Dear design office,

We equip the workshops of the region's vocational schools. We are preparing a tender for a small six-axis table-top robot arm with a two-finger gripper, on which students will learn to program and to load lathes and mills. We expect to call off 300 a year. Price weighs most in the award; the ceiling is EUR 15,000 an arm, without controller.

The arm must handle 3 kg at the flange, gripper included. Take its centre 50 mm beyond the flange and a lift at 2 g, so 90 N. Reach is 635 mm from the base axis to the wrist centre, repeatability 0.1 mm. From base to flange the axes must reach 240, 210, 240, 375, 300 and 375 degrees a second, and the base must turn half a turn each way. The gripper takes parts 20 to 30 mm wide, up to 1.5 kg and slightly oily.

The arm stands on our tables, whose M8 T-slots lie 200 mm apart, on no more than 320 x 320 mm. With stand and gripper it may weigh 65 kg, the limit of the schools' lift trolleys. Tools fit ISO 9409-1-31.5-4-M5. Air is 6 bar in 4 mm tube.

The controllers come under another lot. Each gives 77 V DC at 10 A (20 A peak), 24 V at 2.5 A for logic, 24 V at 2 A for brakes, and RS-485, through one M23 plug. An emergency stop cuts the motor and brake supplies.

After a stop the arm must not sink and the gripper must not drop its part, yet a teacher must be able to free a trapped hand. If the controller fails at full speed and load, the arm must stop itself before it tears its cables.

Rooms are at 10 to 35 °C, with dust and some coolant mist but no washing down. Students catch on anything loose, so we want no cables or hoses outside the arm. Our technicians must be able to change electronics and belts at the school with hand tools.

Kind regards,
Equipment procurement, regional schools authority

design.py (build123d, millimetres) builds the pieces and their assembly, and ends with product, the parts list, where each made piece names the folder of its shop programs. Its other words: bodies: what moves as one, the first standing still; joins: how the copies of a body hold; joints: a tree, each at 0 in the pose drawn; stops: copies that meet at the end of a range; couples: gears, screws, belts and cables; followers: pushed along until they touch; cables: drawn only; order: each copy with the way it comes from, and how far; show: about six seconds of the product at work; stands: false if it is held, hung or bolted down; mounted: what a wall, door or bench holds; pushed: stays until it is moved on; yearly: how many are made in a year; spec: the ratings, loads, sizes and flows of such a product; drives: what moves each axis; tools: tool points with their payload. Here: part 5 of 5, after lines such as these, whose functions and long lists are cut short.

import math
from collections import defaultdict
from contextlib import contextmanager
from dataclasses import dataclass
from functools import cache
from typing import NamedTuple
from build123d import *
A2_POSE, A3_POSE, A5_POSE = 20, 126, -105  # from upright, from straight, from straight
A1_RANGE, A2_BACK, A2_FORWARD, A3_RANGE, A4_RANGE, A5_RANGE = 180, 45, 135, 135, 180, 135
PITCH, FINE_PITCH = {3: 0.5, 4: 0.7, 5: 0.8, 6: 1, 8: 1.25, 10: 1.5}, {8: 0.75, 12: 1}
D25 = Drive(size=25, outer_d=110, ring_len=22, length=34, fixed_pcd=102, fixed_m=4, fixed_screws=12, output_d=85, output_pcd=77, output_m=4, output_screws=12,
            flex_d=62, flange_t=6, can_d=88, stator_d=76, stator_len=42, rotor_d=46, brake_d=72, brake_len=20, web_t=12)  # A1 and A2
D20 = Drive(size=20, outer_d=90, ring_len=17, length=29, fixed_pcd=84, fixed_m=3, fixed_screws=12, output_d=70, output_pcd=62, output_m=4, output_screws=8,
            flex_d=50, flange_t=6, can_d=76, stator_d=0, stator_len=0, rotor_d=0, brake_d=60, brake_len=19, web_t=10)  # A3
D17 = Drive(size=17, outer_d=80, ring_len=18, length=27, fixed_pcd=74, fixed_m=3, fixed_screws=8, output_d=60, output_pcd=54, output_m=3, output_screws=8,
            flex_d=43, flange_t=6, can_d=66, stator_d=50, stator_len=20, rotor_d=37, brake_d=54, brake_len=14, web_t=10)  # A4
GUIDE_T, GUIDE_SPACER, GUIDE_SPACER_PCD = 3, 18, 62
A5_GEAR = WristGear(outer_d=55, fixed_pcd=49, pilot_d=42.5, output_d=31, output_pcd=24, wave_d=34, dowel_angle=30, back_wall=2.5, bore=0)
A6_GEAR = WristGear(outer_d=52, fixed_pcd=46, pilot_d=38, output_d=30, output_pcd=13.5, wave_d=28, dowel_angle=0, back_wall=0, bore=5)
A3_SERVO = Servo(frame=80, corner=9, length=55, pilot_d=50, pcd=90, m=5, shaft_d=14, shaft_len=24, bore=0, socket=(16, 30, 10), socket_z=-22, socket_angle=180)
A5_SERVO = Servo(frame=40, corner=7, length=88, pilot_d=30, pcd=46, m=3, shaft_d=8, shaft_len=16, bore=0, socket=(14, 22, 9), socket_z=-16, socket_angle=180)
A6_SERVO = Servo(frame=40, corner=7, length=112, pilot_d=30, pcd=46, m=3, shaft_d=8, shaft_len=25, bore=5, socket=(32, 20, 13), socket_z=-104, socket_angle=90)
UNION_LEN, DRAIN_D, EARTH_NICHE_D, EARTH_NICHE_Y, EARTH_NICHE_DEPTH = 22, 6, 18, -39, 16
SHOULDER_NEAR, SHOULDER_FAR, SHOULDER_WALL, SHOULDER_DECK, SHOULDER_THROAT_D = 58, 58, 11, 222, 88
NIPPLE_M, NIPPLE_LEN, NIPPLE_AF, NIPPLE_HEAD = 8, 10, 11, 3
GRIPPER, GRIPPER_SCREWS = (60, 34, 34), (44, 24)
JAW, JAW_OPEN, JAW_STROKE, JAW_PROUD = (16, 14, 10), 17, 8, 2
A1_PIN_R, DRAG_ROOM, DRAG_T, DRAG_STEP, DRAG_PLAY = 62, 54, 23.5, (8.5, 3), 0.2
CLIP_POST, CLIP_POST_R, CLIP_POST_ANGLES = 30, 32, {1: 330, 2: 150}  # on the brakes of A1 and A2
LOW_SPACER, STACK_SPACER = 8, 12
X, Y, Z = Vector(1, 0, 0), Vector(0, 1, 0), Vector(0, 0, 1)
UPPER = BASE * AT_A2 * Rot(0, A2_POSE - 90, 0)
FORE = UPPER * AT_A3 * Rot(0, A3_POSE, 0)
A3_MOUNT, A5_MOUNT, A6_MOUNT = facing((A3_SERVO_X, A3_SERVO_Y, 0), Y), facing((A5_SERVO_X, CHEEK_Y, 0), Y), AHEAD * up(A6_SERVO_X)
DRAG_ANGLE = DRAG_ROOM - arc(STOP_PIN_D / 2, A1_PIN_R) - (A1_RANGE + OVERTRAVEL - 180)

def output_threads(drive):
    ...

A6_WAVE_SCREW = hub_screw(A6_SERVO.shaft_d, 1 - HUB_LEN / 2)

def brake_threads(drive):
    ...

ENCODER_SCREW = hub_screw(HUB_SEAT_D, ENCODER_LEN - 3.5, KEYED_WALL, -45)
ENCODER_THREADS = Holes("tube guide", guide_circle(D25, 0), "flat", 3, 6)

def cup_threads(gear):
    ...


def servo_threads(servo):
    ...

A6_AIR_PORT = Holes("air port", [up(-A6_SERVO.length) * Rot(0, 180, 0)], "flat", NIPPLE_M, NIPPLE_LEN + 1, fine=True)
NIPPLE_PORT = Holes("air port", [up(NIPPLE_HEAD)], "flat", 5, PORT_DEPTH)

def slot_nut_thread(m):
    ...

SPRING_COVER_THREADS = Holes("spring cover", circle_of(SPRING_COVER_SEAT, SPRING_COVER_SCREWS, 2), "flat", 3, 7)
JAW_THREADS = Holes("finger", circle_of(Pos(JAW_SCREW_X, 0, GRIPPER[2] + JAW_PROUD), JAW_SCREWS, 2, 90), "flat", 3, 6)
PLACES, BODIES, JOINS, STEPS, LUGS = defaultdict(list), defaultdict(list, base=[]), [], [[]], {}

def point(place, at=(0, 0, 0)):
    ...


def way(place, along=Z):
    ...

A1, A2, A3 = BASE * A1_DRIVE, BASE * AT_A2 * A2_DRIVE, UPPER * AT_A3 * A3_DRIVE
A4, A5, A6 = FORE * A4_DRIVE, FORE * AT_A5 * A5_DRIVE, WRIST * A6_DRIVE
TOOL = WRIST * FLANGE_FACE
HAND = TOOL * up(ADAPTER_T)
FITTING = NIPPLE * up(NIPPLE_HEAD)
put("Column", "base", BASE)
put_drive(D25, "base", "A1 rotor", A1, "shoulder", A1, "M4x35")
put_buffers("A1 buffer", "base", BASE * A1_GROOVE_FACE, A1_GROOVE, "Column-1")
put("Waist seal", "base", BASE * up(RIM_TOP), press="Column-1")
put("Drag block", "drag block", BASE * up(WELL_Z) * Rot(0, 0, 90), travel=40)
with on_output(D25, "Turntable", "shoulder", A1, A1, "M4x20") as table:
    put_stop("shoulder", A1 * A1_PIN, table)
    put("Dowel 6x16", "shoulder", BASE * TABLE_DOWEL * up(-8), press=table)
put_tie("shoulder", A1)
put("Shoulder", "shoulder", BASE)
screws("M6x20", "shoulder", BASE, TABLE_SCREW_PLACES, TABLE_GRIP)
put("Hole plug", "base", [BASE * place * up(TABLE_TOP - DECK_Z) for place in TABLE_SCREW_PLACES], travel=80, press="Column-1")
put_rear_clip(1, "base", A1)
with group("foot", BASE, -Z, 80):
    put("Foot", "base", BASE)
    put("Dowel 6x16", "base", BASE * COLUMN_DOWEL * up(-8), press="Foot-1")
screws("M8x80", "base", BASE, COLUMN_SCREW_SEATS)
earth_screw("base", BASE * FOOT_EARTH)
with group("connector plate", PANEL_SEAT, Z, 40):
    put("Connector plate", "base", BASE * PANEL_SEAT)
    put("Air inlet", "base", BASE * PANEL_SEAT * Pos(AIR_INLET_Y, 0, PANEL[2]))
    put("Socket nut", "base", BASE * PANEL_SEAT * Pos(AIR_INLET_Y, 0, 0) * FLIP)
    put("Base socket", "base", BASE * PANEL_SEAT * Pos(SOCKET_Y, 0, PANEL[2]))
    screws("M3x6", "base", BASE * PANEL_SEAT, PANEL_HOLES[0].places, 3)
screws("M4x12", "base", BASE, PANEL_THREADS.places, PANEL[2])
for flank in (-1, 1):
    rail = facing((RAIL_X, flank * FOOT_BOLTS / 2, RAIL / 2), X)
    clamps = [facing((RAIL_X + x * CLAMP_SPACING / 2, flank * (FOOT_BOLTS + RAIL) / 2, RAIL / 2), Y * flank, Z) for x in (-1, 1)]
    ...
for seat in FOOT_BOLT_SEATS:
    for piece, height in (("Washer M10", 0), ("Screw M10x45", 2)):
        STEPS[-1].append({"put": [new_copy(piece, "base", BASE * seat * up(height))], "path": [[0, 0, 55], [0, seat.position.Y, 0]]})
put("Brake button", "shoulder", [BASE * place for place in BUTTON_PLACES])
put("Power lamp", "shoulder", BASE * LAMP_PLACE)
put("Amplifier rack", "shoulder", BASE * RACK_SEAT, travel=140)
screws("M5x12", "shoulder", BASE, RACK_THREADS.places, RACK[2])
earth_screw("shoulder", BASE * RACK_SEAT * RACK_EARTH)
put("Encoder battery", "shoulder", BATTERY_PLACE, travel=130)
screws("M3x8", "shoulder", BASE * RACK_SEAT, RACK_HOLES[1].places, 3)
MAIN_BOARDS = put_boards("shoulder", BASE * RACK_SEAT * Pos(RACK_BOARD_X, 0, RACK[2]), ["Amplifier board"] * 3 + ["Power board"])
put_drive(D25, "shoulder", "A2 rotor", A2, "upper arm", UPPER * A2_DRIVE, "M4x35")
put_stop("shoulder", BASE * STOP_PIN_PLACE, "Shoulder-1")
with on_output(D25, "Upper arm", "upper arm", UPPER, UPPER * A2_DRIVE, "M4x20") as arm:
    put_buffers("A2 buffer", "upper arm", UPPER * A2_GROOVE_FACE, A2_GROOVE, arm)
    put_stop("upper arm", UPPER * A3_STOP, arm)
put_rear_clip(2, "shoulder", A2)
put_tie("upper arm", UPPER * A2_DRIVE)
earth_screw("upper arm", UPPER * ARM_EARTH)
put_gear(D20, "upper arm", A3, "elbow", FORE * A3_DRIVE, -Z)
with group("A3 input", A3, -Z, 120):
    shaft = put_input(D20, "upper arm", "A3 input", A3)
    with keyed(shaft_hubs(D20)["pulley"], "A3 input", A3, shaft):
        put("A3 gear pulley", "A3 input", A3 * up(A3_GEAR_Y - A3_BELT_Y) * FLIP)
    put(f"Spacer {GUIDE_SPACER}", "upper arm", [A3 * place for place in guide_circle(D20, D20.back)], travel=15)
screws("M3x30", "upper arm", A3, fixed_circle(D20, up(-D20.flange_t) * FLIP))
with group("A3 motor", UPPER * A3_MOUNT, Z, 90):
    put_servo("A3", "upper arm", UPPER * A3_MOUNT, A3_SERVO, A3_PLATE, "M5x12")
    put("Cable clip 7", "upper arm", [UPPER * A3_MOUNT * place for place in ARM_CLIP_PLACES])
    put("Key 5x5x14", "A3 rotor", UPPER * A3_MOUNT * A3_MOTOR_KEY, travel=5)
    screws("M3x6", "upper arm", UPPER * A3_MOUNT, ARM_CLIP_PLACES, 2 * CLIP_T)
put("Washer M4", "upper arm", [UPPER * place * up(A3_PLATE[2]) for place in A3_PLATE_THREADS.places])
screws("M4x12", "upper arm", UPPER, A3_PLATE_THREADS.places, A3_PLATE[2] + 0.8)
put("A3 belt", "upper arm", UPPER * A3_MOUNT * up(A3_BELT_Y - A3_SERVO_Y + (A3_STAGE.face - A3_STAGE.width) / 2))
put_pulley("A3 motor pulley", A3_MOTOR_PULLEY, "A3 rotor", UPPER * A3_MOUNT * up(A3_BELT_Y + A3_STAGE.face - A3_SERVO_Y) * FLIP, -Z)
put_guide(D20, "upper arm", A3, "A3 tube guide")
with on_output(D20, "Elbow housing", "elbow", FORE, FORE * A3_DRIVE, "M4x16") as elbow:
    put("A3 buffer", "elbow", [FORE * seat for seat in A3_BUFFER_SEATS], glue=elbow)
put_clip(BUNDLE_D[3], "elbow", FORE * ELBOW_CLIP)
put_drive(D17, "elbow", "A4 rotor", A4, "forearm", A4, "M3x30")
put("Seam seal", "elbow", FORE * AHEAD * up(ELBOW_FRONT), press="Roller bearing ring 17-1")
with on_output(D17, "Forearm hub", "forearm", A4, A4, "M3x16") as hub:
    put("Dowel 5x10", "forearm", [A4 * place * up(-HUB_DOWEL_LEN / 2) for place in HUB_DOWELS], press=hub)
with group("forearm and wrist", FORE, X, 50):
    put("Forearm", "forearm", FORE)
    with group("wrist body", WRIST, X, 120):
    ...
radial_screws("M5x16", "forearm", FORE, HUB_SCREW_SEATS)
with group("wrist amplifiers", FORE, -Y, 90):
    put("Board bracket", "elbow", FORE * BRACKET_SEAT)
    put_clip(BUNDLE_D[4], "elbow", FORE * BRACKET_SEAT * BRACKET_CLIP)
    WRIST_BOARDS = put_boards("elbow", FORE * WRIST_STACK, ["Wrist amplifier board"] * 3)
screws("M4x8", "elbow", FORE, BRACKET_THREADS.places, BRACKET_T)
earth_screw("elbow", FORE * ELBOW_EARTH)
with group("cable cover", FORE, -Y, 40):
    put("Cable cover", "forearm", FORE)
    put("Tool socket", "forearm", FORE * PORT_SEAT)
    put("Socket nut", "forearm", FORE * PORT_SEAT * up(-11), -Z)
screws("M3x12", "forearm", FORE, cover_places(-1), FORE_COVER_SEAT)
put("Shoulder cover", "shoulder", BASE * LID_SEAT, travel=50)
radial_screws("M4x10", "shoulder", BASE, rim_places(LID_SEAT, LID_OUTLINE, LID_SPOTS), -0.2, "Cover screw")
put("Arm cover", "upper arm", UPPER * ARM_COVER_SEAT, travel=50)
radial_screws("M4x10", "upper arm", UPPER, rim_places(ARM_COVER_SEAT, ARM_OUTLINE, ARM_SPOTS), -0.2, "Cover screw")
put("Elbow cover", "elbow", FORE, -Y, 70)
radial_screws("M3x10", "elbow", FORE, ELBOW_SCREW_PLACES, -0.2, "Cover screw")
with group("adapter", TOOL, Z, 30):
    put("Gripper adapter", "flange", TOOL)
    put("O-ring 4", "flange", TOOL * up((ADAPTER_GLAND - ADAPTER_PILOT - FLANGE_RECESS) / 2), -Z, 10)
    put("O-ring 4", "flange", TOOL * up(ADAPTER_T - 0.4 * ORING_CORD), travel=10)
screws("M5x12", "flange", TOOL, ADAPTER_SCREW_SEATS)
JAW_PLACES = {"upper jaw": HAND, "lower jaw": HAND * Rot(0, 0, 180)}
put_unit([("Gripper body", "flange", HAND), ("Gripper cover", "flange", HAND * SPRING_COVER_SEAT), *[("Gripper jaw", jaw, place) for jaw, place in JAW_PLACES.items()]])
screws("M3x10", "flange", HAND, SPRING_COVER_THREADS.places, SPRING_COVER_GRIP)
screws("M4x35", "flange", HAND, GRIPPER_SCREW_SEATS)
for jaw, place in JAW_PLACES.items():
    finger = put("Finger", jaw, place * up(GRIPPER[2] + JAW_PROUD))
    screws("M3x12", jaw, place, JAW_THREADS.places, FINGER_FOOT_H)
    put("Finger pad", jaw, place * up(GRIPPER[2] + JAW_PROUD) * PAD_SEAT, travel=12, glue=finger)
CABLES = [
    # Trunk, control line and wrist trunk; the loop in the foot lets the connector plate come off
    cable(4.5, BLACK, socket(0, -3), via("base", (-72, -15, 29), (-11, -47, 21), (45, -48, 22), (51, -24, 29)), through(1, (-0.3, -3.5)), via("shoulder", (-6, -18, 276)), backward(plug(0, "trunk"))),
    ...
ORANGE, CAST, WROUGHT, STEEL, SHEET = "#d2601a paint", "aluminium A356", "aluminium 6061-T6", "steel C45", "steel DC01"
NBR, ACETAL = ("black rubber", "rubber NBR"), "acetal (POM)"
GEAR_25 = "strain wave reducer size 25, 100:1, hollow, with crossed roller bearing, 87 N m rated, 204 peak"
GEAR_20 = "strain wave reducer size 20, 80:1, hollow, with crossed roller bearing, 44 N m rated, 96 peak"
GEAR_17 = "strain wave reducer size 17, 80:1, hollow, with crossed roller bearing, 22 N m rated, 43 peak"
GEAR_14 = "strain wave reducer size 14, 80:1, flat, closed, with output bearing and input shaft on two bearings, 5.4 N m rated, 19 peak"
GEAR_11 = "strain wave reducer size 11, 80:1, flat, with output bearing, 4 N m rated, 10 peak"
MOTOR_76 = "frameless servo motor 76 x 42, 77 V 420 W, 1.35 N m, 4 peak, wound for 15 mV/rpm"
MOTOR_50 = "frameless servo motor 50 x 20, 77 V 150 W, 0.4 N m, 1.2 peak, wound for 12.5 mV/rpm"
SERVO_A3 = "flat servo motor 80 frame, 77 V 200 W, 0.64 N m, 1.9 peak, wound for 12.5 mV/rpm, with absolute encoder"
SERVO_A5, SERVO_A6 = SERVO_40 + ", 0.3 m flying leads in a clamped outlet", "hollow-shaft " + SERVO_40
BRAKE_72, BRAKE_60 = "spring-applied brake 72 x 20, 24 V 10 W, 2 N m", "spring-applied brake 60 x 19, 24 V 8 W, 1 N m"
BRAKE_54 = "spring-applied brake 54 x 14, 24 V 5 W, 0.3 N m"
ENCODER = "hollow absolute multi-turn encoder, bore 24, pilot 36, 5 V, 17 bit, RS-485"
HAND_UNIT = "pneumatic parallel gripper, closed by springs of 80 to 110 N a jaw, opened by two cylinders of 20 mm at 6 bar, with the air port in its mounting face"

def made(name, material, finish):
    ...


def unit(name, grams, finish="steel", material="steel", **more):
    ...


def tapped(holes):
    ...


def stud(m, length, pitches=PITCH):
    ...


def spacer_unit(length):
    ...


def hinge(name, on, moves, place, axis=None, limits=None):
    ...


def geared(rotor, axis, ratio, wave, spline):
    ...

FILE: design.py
def driven(joint, fixed, moving, rated, peak, speed, brake):
    return {"joint": joint, "by": [fixed, moving], "rated": rated, "peak": peak, "speed": speed, "brake": brake}


def pose(a1, a2, a3, a4, a5, a6, grip, seconds):
    return {"move": {"A1": a1, "A2": a2 - A2_POSE, "A3": a3 - A3_POSE, "A4": a4, "A5": a5 - A5_POSE, "A6": a6, "upper jaw": grip, "lower jaw": grip}, "seconds": seconds}


PITCH_AXIS = [0, 1, 0]
product = {
    "name": "Six-axis table-top robot arm, 3 kg",
    "yearly": 300,
    "pieces": {
        "Rail": made("Rail", "aluminium 6063-T6", "aluminium"),
        "Clamp disc": made("Clamp disc", WROUGHT, "aluminium"),
        "Foot": made("Foot", "cast iron", ORANGE),
        "Connector plate": made("Connector plate", SHEET, "zinc steel"),
        "Column": made("Column", "cast iron", "black paint"),
        "Turntable": made("Turntable", STEEL, "blackened steel"),
        "Drag block": made("Drag block", "alloy steel 42CrMo4", "blackened steel"),
        "Shoulder": made("Shoulder", CAST, ORANGE),
        "Shoulder cover": made("Shoulder cover", CAST, ORANGE),
        "Upper arm": made("Upper arm", CAST, ORANGE),
        "Arm cover": made("Arm cover", CAST, ORANGE),
        "Elbow housing": made("Elbow housing", CAST, ORANGE),
        "Forearm": made("Forearm", CAST, ORANGE),
        "Elbow cover": made("Elbow cover", "PA12", ORANGE),
        "Cable cover": made("Cable cover", "PA12", ORANGE),
        "Belt cover": made("Belt cover", "PA12", ORANGE),
        "Forearm hub": made("Forearm hub", WROUGHT, "aluminium"),
        "Wrist body": made("Wrist body", WROUGHT, "black paint"),
        "Wrist cap": made("Wrist cap", WROUGHT, "black paint"),
        "Trunnion": made("Trunnion", STEEL, "blackened steel"),
        "Bearing retainer": made("Bearing retainer", STEEL, "blackened steel"),
        "Tool flange": made("Tool flange", "stainless steel 303", "stainless steel"),
        "Air pipe": made("Air pipe", "stainless steel 304", "stainless steel"),
        "Gripper adapter": made("Gripper adapter", WROUGHT, "aluminium"),
        "Finger": made("Finger", WROUGHT, "aluminium"),
        "Finger pad": made("Finger pad", "rubber NBR", "#d8d8d0 plastic"),
        "Motor housing 25": made("Motor housing 25", WROUGHT, "aluminium"),
        "End shield 25": made("End shield 25", WROUGHT, "aluminium"),
        "Motor housing 17": made("Motor housing 17", WROUGHT, "aluminium"),
        "End shield 17": made("End shield 17", WROUGHT, "aluminium"),
        "Input housing": made("Input housing", WROUGHT, "aluminium"),
        "End shield 20": made("End shield 20", WROUGHT, "aluminium"),
        "Hollow shaft 25": made("Hollow shaft 25", "alloy steel 42CrMo4", "steel"),
        "Hollow shaft 20": made("Hollow shaft 20", "alloy steel 42CrMo4", "steel"),
        "Hollow shaft 17": made("Hollow shaft 17", "alloy steel 42CrMo4", "steel"),
        "Cable tube 25": made("Cable tube 25", "stainless steel 304", "stainless steel"),
        "Cable tube 20": made("Cable tube 20", "stainless steel 304", "stainless steel"),
        "Cable tube 17": made("Cable tube 17", "stainless steel 304", "stainless steel"),
        "Tube guide": made("Tube guide", ACETAL, "black plastic"),
        "A3 tube guide": made("A3 tube guide", ACETAL, "black plastic"),
        "A3 motor pulley": made("A3 motor pulley", WROUGHT, "aluminium"),
        "A3 gear pulley": made("A3 gear pulley", WROUGHT, "aluminium"),
        "A5 pulley": made("A5 pulley", WROUGHT, "aluminium"),
        "A3 motor plate": made("A3 motor plate", SHEET, "zinc steel"),
        "A5 motor plate": made("A5 motor plate", SHEET, "zinc steel"),
        "Amplifier rack": made("Amplifier rack", "aluminium 5052-H32", "aluminium"),
        "Board bracket": made("Board bracket", SHEET, "zinc steel"),
        "Amplifier board": made("Amplifier board", "FR4", "green plastic"),
        "Power board": made("Power board", "FR4", "green plastic"),
        "Wrist amplifier board": made("Wrist amplifier board", "FR4", "green plastic"),
        "Table angle": made("Table angle", "mild steel S235", "zinc steel"),
        "A1 buffer": made("A1 buffer", "TPU", "black rubber"),
        "A2 buffer": made("A2 buffer", "TPU", "black rubber"),
        "A5 buffer": made("A5 buffer", "TPU", "black rubber"),
        "A3 buffer": made("A3 buffer", "TPU", "black rubber"),
        "Flexspline 25": unit(GEAR_25, 130),
        "Roller bearing ring 25": unit(GEAR_25, 490),
        "Circular spline 25": unit(GEAR_25, 590, threads=tapped(output_threads(D25))),
        "Wave generator 25": unit(GEAR_25, 100),
        "Flexspline 20": unit(GEAR_20, 80),
        "Roller bearing ring 20": unit(GEAR_20, 270),
        "Circular spline 20": unit(GEAR_20, 390, threads=tapped(output_threads(D20))),
        "Wave generator 20": unit(GEAR_20, 65),
        "Flexspline 17": unit(GEAR_17, 70),
        "Roller bearing ring 17": unit(GEAR_17, 240),
        "Circular spline 17": unit(GEAR_17, 270, threads=tapped(output_threads(D17))),
        "Wave generator 17": unit(GEAR_17, 45),
        "A5 gear case": unit(GEAR_14, 125),
        "A5 gear output": unit(GEAR_14, 62, threads=tapped(cup_threads(A5_GEAR))),
        "A6 gear case": unit(GEAR_11, 105),
        "A6 gear output": unit(GEAR_11, 48, threads=tapped(cup_threads(A6_GEAR))),
        "A5 gear input": unit(GEAR_14, 45),
        "A5 input bearing": unit(GEAR_14, 4),
        "A5 pilot bearing": unit(GEAR_14, 1),
        "A6 wave generator": unit(GEAR_11, 35, threads=tapped(A6_WAVE_SCREW)),
        "Stator 76": unit(MOTOR_76, 760, "copper"),
        "Rotor 76": unit(MOTOR_76, 240),
        "Stator 50": unit(MOTOR_50, 75, "copper"),
        "Rotor 50": unit(MOTOR_50, 26),
        "Brake 72": unit(BRAKE_72, 430, "blackened steel", threads=tapped(brake_threads(D25))),
        "Brake 72 disc": unit(BRAKE_72, 70),
        "Brake 60": unit(BRAKE_60, 230, "blackened steel"),
        "Brake 60 disc": unit(BRAKE_60, 45),
        "Brake 54": unit(BRAKE_54, 135, "blackened steel", threads=tapped(brake_threads(D17))),
        "Brake 54 disc": unit(BRAKE_54, 35),
        "Encoder 25": unit(ENCODER, 35, "black paint", "aluminium", threads=tapped(ENCODER_THREADS)),
        "Encoder 25 disc": unit(ENCODER, 9, "aluminium", "aluminium", threads=tapped(ENCODER_SCREW)),
        "A3 motor": unit(SERVO_A3, 1080, "black paint", "aluminium", threads=tapped(servo_threads(A3_SERVO))),
        "A3 motor shaft": unit(SERVO_A3, 270),
        "A5 motor": unit(SERVO_A5, 440, "black paint", "aluminium", threads=tapped(servo_threads(A5_SERVO))),
        "A5 motor shaft": unit(SERVO_A5, 90),
        "A6 motor": unit(SERVO_A6, 500, "black paint", "aluminium", threads=tapped(servo_threads(A6_SERVO)) + tapped(A6_AIR_PORT)),
        "A6 motor shaft": unit(SERVO_A6, 110),
        "A3 belt": unit("toothed belt HTD 400-5M-9", 15, "black rubber", "rubber CR"),
        "A5 belt": unit("toothed belt HTD 360-3M-6", 6, "black rubber", "rubber CR"),
        "Bearing 6805 outer ring": {"bought": "BEARING 6805"},
        "Bearing 6805 inner ring": {"bought": "BEARING 6805"},
        "Wave washer": unit("wave spring washer 30 x 36.5 x 0.4, three waves, free height 2.3, 60 N at a height of 1", 1, "blackened steel", "spring steel", flexible=True),
        "Shaft seal 25": unit("radial shaft seal 25 x 32 x 4", 2, *NBR),
        "Shaft seal 24": unit("radial shaft seal 24 x 32 x 4", 2, *NBR),
        "Flange seal": unit("radial shaft seal 40 x 47 x 4", 3, *NBR),
        "Shaft seal 8": unit("radial shaft seal 8 x 30 x 7", 6, *NBR),
        "Pipe seal": unit("rotary lip seal 4 x 8 x 2, 10 bar", 0.2, "black rubber", "rubber FKM"),
        "Seam seal": unit("axial lip seal 80 x 100 x 4.5", 12, *NBR),
        "Waist seal": unit("axial lip seal 172 x 182 x 4.5", 14, *NBR),
        "Hole plug": unit("push-in sealing plug for an 11 mm hole", 1, *NBR),
        "O-ring 90": {"bought": "ORING 90x1.5"},
        "O-ring 65": {"bought": "ORING 65x1.5"},
        "O-ring 72": {"bought": "ORING 72x1.5"},
        "O-ring 53": {"bought": "ORING 53x1.5"},
        "O-ring 62": {"bought": "ORING 62x1.5"},
        "O-ring 46": {"bought": "ORING 46x1.5"},
        "O-ring 36": {"bought": "ORING 36x1.5"},
        "O-ring 4": {"bought": "ORING 4x1.5"},
        "Stop pin": unit("hardened dowel pin ISO 8734 12 x 32, 60 HRC", 28, material="bearing steel 100Cr6"),
        "A5 stop pin": unit("hardened dowel pin ISO 8734 6 x 16, 60 HRC", 3.5, material="bearing steel 100Cr6"),
        "Key 3x3x10": unit("parallel key DIN 6885 A 3 x 3 x 10", 0.7),
        "Key 5x5x14": unit("parallel key DIN 6885 A 5 x 5 x 14", 2.5),
        "Circlip 24": unit("circlip DIN 471 24 x 1.2", 2, "blackened steel", "spring steel", flexible=True),
        "Circlip 28": unit("circlip DIN 471 28 x 1.5", 3, "blackened steel", "spring steel", flexible=True),
        "Air inlet": unit("push-in bulkhead union M12 x 1 for 4 mm tube", 20, "nickel", "brass", threads=stud(12, UNION_LEN, FINE_PITCH)),
        "Harness tie": unit("screw-down stand-off with cable tie, bundle 15 mm", 2, "black plastic", "PA6"),
        "Cable tie": unit("cable tie 200 x 3.6, heat-stabilised", 0.8, "black plastic", "PA6", flexible=True),
        "Base socket": unit("keyed flange socket M23, 10 poles, 20 A", 70, "nickel", "brass"),
        "Tool socket": unit("keyed panel socket M12 x 1, 4 poles, 24 V", 18, "black plastic", "PA6", threads=stud(12, 12, FINE_PITCH)),
        "Brake button": unit("push button M8 x 0.75, two poles, 24 V 2 A", 5, "black plastic", "brass", threads=stud(8, SHOULDER_WALL + 3, FINE_PITCH)),
        "Power lamp": unit("LED dome indicator M12 x 1, 24 V 0.5 W", 12, "#d8d8d0 plastic", "PC", threads=stud(12, SHOULDER_WALL + 1, FINE_PITCH)),
        "Encoder battery": unit("encoder backup battery, 2 primary AA cells 3.6 V in a protected holder", 55, "black plastic", "ABS"),
        "Stacking connector": unit("stack-through board connector 2 x 9, pitch 2.54, 12 high, 5 A a pin", 3, "black plastic", "PA6"),
        "Stacking header": unit("long-tail pin header 2 x 9, pitch 2.54, 2.5 high, 5 A a pin", 2, "black plastic", "PA6"),
        "Ring lug": unit("crimp ring lug DIN 46234 4-2.5", 1, "tin", "copper"),
        "Gripper valve": unit("3/2 solenoid valve 24 V 1 W, 7 bar", 20, "black plastic", "aluminium"),
        "Gripper body": unit(HAND_UNIT, 190, "#d6c98e paint", "aluminium", threads=tapped(SPRING_COVER_THREADS)),
        "Gripper cover": unit(HAND_UNIT, 15, "black paint", "aluminium"),
        "Gripper jaw": unit(HAND_UNIT, 18, threads=tapped(JAW_THREADS)),
        "Air fitting": unit("push-in elbow, M5 for 4 mm tube", 8, "#3a5f8f plastic", "brass", threads=stud(5, 4)),
        "Pipe nipple": unit("reducing nipple M8 x 0.75 to M5, bore 4.1, with sealing face", 4, "nickel", "brass", threads=stud(NIPPLE_M, NIPPLE_LEN, FINE_PITCH) + tapped(NIPPLE_PORT)),
        "Cable bush": unit("snap-in cable bush 18 x 20", 1, "black plastic", "PA6"),
        "Tube bush": unit("push-on end bush for 17 mm conduit", 1, "black plastic", "PA6"),
        "Lead bush": unit("push-in insulating bush 8.2 x 9 x 6.5", 0.1, "black plastic", "PA6"),
        "Cable clip 12": unit("screw-down cable clip 12 mm", 1, "black plastic", "PA6"),
        "Cable clip 10": unit("screw-down cable clip 10 mm", 1, "black plastic", "PA6"),
        "Cable clip 7": unit("screw-down cable clip 7 mm", 1, "black plastic", "PA6"),
        "Spacer 8": spacer_unit(LOW_SPACER),
        "Spacer 12": spacer_unit(STACK_SPACER),
        "Spacer 18": spacer_unit(GUIDE_SPACER),
        "Spacer 30": spacer_unit(CLIP_POST),
        "Rail cap": unit("end cap for slotted profile 45 x 45", 9, "black plastic", "PA6"),
        "Slot nut M10": unit("T-slot nut M10", 18, "zinc steel", threads=tapped(slot_nut_thread(10))),
        "Slot nut M8": unit("T-slot nut M8", 18, "zinc steel", threads=tapped(slot_nut_thread(8))),
        "Socket nut": {"bought": "ISO4035 M12x1"},
        "Diamond pin 3x8": unit("hardened large-head diamond locating pin 3 x 8, with a press-fit shank 2 x 5", 0.2),
        "Dowel 5x10": {"bought": "ISO2338 5x10"},
        "Dowel 6x16": {"bought": "ISO2338 6x16"},
        "Washer M3": {"bought": "ISO7089 M3"},
        "Washer M4": {"bought": "ISO7089 M4"},
        "Washer M10": {"bought": "ISO7089 M10"},
        "Screw M3x6": {"bought": "ISO4762 M3x6"},
        "Screw M3x8": {"bought": "ISO4762 M3x8"},
        "Screw M3x10": {"bought": "ISO4762 M3x10"},
        "Screw M3x12": {"bought": "ISO4762 M3x12"},
        "Screw M3x16": {"bought": "ISO4762 M3x16"},
        "Screw M3x20": {"bought": "ISO4762 M3x20"},
        "Screw M3x30": {"bought": "ISO4762 M3x30"},
        "Screw M4x8": {"bought": "ISO4762 M4x8"},
        "Screw M4x12": {"bought": "ISO4762 M4x12"},
        "Screw M4x16": {"bought": "ISO4762 M4x16"},
        "Screw M4x20": {"bought": "ISO4762 M4x20"},
        "Screw M4x35": {"bought": "ISO4762 M4x35"},
        "Screw M5x12": {"bought": "ISO4762 M5x12"},
        "Screw M5x16": {"bought": "ISO4762 M5x16"},
        "Screw M6x20": {"bought": "ISO4762 M6x20"},
        "Screw M8x20": {"bought": "ISO4762 M8x20", "finish": "zinc steel"},
        "Screw M8x80": {"bought": "ISO4762 M8x80"},
        "Screw M10x45": {"bought": "ISO4762 M10x45", "finish": "zinc steel"},
        "Cover screw M3x10": {"bought": "ISO10642 M3x10"},
        "Cover screw M4x10": {"bought": "ISO10642 M4x10"},
        "Set screw M3x3": {"bought": "ISO4026 M3x3"},
        "Set screw M3x5": {"bought": "ISO4026 M3x5"},
    },
    "bodies": dict(BODIES),
    # The tool flange's dowel is m6 in an H7 hole and the rail caps hold by crush ribs; they are drawn at about their nominal size
    "joins": JOINS,
    # The ranges are the controller's. A1, A2, A3 and A5 have hard stops beyond them; A4 has its brake, and A6 turns without end.
    "joints": [
        hinge("A1", "base", "shoulder", A1, limits=[-A1_RANGE, A1_RANGE]),
        hinge("A2", "shoulder", "upper arm", A2, PITCH_AXIS, [-A2_BACK - A2_POSE, A2_FORWARD - A2_POSE]),
        hinge("A3", "upper arm", "elbow", A3, PITCH_AXIS, [-A3_RANGE - A3_POSE, A3_RANGE - A3_POSE]),
        hinge("A4", "elbow", "forearm", A4, limits=[-A4_RANGE, A4_RANGE]),
        hinge("A5", "forearm", "wrist", A5, PITCH_AXIS, [-A5_RANGE - A5_POSE, A5_RANGE - A5_POSE]),
        hinge("A6", "wrist", "flange", A6),
        hinge("A1 drag", "base", "drag block", A1, limits=[DRAG_ANGLE / 2 - DRAG_ROOM, DRAG_ROOM - DRAG_ANGLE / 2]),
        hinge("A1 rotor", "base", "A1 rotor", A1),
        hinge("A2 rotor", "shoulder", "A2 rotor", A2),
        hinge("A3 input", "upper arm", "A3 input", A3, PITCH_AXIS),
        hinge("A3 rotor", "upper arm", "A3 rotor", UPPER * A3_MOUNT),
        hinge("A4 rotor", "elbow", "A4 rotor", A4),
        hinge("A5 input", "forearm", "A5 input", A5, PITCH_AXIS),
        hinge("A5 rotor", "forearm", "A5 rotor", FORE * A5_MOUNT),
        hinge("A6 rotor", "wrist", "A6 rotor", A6),
        *[{"name": jaw, "type": "slide", "on": "flange", "moves": jaw, "at": point(place, (JAW_OPEN, 0, GRIPPER[2])), "axis": way(place, -X), "range": [0, JAW_STROKE]}
          for jaw, place in JAW_PLACES.items()],
    ],
    "followers": [{"joint": "A1 drag", "between": ["Drag block-1", "Stop pin-1"], "pushed": True}],
    "stops": [{"joint": "A1 drag", "at": side * (DRAG_ROOM - DRAG_ANGLE / 2), "between": ["Drag block-1", buffer]} for side, buffer in ((-1, "A1 buffer-1"), (1, "A1 buffer-2"))],
    "couples": [
        geared("A1 rotor", "A1", 101, "Wave generator 25-1", "Circular spline 25-1"),
        geared("A2 rotor", "A2", 101, "Wave generator 25-2", "Circular spline 25-2"),
        geared("A3 input", "A3", 81, "Wave generator 20-1", "Circular spline 20-1"),
        {"follows": "A3 rotor", "drive": "A3 input", "between": ["A3 motor pulley-1", "A3 gear pulley-1"], "belt": "A3 belt-1"},
        geared("A4 rotor", "A4", 81, "Wave generator 17-1", "Circular spline 17-1"),
        geared("A5 input", "A5", -80, "A5 gear input-1", "A5 gear output-1"),
        {"follows": "A5 rotor", "drive": "A5 input", "between": ["A5 pulley-2", "A5 pulley-1"], "belt": "A5 belt-1"},
        geared("A6 rotor", "A6", -80, "A6 wave generator-1", "A6 gear output-1"),
    ],
    # With 0.1 N m of seal drag on the fast shaft and gears of 70%, the motors of A1 and A2 give 88 N m for good, that of A3 47 and that of A4 17.
    "drives": [
        driven("A1", "Stator 76-1", "Rotor 76-1", 87, 130, 240, True),
        driven("A2", "Stator 76-2", "Rotor 76-2", 87, 160, 210, True),
        driven("A3", "A3 motor-1", "A3 motor shaft-1", 44, 80, 240, True),
        driven("A4", "Stator 50-1", "Rotor 50-1", 14, 25, 375, True),
        driven("A5", "A5 motor-1", "A5 motor shaft-1", 5.4, 19, 300, True),
        driven("A6", "A6 motor-1", "A6 motor shaft-1", 4, 10, 375, True),
        driven("upper jaw", "Gripper body-1", "Gripper jaw-1", 80, 110, 100, False),
        driven("lower jaw", "Gripper body-1", "Gripper jaw-2", 80, 110, 100, False),
    ],
    "tools": [{"on": "Tool flange-1", "at": point(TOOL), "payload_kg": 3}],
    # Rails, from the controller, which holds their fuses and the braking resistor, through the base socket to the power board:
    #   motor bus 77 V, 10 A (20 A peak), in the trunk, 2 x 1.5 mm2;
    #   logic 24 V, 2.5 A, and brakes 24 V, 2 A, in the control line, 3 x 0.5 mm2 and the RS-485 pair.
    #   Encoder backup 3.6 V, 0.3 mA, comes from the battery in the shoulder.
    #   The stacking connectors take the rails to the amplifiers of A1 to A3, with six pins to each pole of the motor bus.
    #   The wrist trunk (bus 2 x 0.5 mm2, fused 5 A; seven cores of 0.25 and 0.14 mm2) takes them to the stack of A4 to A6.
    #   Each amplifier makes its own 12 V (gate drivers), 5 V (encoder) and 3.3 V (controller chip).
    #   Every RS-485 pair is twisted and shielded, with its drain on a contact of its own. The controller and the wrist's stack terminate the bus.
    #   The stop button on the pendant opens the controller's contactors. Motor bus and brake rail fall: the gate drivers shut and all six brakes close.
    #   The logic rail stays on, and the three buttons feed it to the brakes of A1, of A2, and of A3 with the wrist.
    #   While one is pressed, the amplifiers short the freed motors' windings.
    #   Earth, 1.5 mm2 (1 mm2 beyond the elbow), runs by ring lugs to screws in foot, rack, upper arm, elbow and forearm, and passes no plug.
    # A winding's mV/rpm is its back-EMF, crest between two leads; the motors' currents are rms.
    # A1, A2: a lead from each of the amplifier's motor (3 x 1 mm2, 7.7 A, 13.5 A peak), brake (0.42 A) and encoder plugs.
    # A3: the same three (3 x 0.5 mm2, 4.4 A, 7 A peak), through A2. A4: the same three (3 x 0.25 mm2, 2.7 A, 3.7 A peak).
    # A5, A6: a motor lead (1.1 A, 3.3 A peak) and an encoder lead each, through A4; those of A6 through the trunnion. A5's have plugs at the amplifier only.
    #   The motor lead's brake and earth cores fork to the brake plug and to a lug on the elbow's earth screw, which is not drawn
    # Aux plugs: release buttons (A1 to A3), tool socket (A4), gripper valve (A5). The power lamp hangs on the power board.
    # Each lead is loose, greased ETFE cores in a braided sleeve, so that the bundles wring freely between the clamps on both sides of each joint.
    #   Each has a keyed plug of its own that passes the tubes; the plugs are not drawn
    # Air, 6 bar: union in the connector plate, through A1 to A4 to the valve, through the trunnion and the pipe in A6 to the adapter, and on to the gripper.
    "cables": CABLES,
    "order": STEPS[0],
    "show": [
        pose(-45, 45, 80, 0, 55, 0, 0, 1.3),
        pose(-45, 62, 68, 0, 50, 0, 0, 0.6),
        pose(-45, 62, 68, 0, 50, 0, JAW_STROKE, 0.3),
        pose(0, 0, 80, 90, 60, 180, JAW_STROKE, 1.3),
        pose(60, 62, 68, 0, 50, 90, JAW_STROKE, 1.3),
        pose(60, 62, 68, 0, 50, 90, 0, 0.3),
        pose(0, A2_POSE, A3_POSE, 0, A5_POSE, 0, 0, 1.4),
    ],
    "stands": False,
    "mounted": ["Rail-1", "Rail-2"],  # they lie on the table, and four M8 slot bolts of the table hold their angles down
    "spec": {
        "grams": 55400,
        "volts": 77,
        "loads": [{"on": "Tool flange-1", "newtons": 90, "way": [0, 0, -1], "at": point(TOOL, (0, 0, 50))}],  # 3 kg, lifted at 2 g
        "mates": [["Tool flange-1", "PCD 31.5"]],
        "flows": [{"of": "air", "bar": 6, "in": point(FITTING, (0, 0, -2)), "out": point(HAND, (0, 0, 3)), "bore": 2}],
    },
}
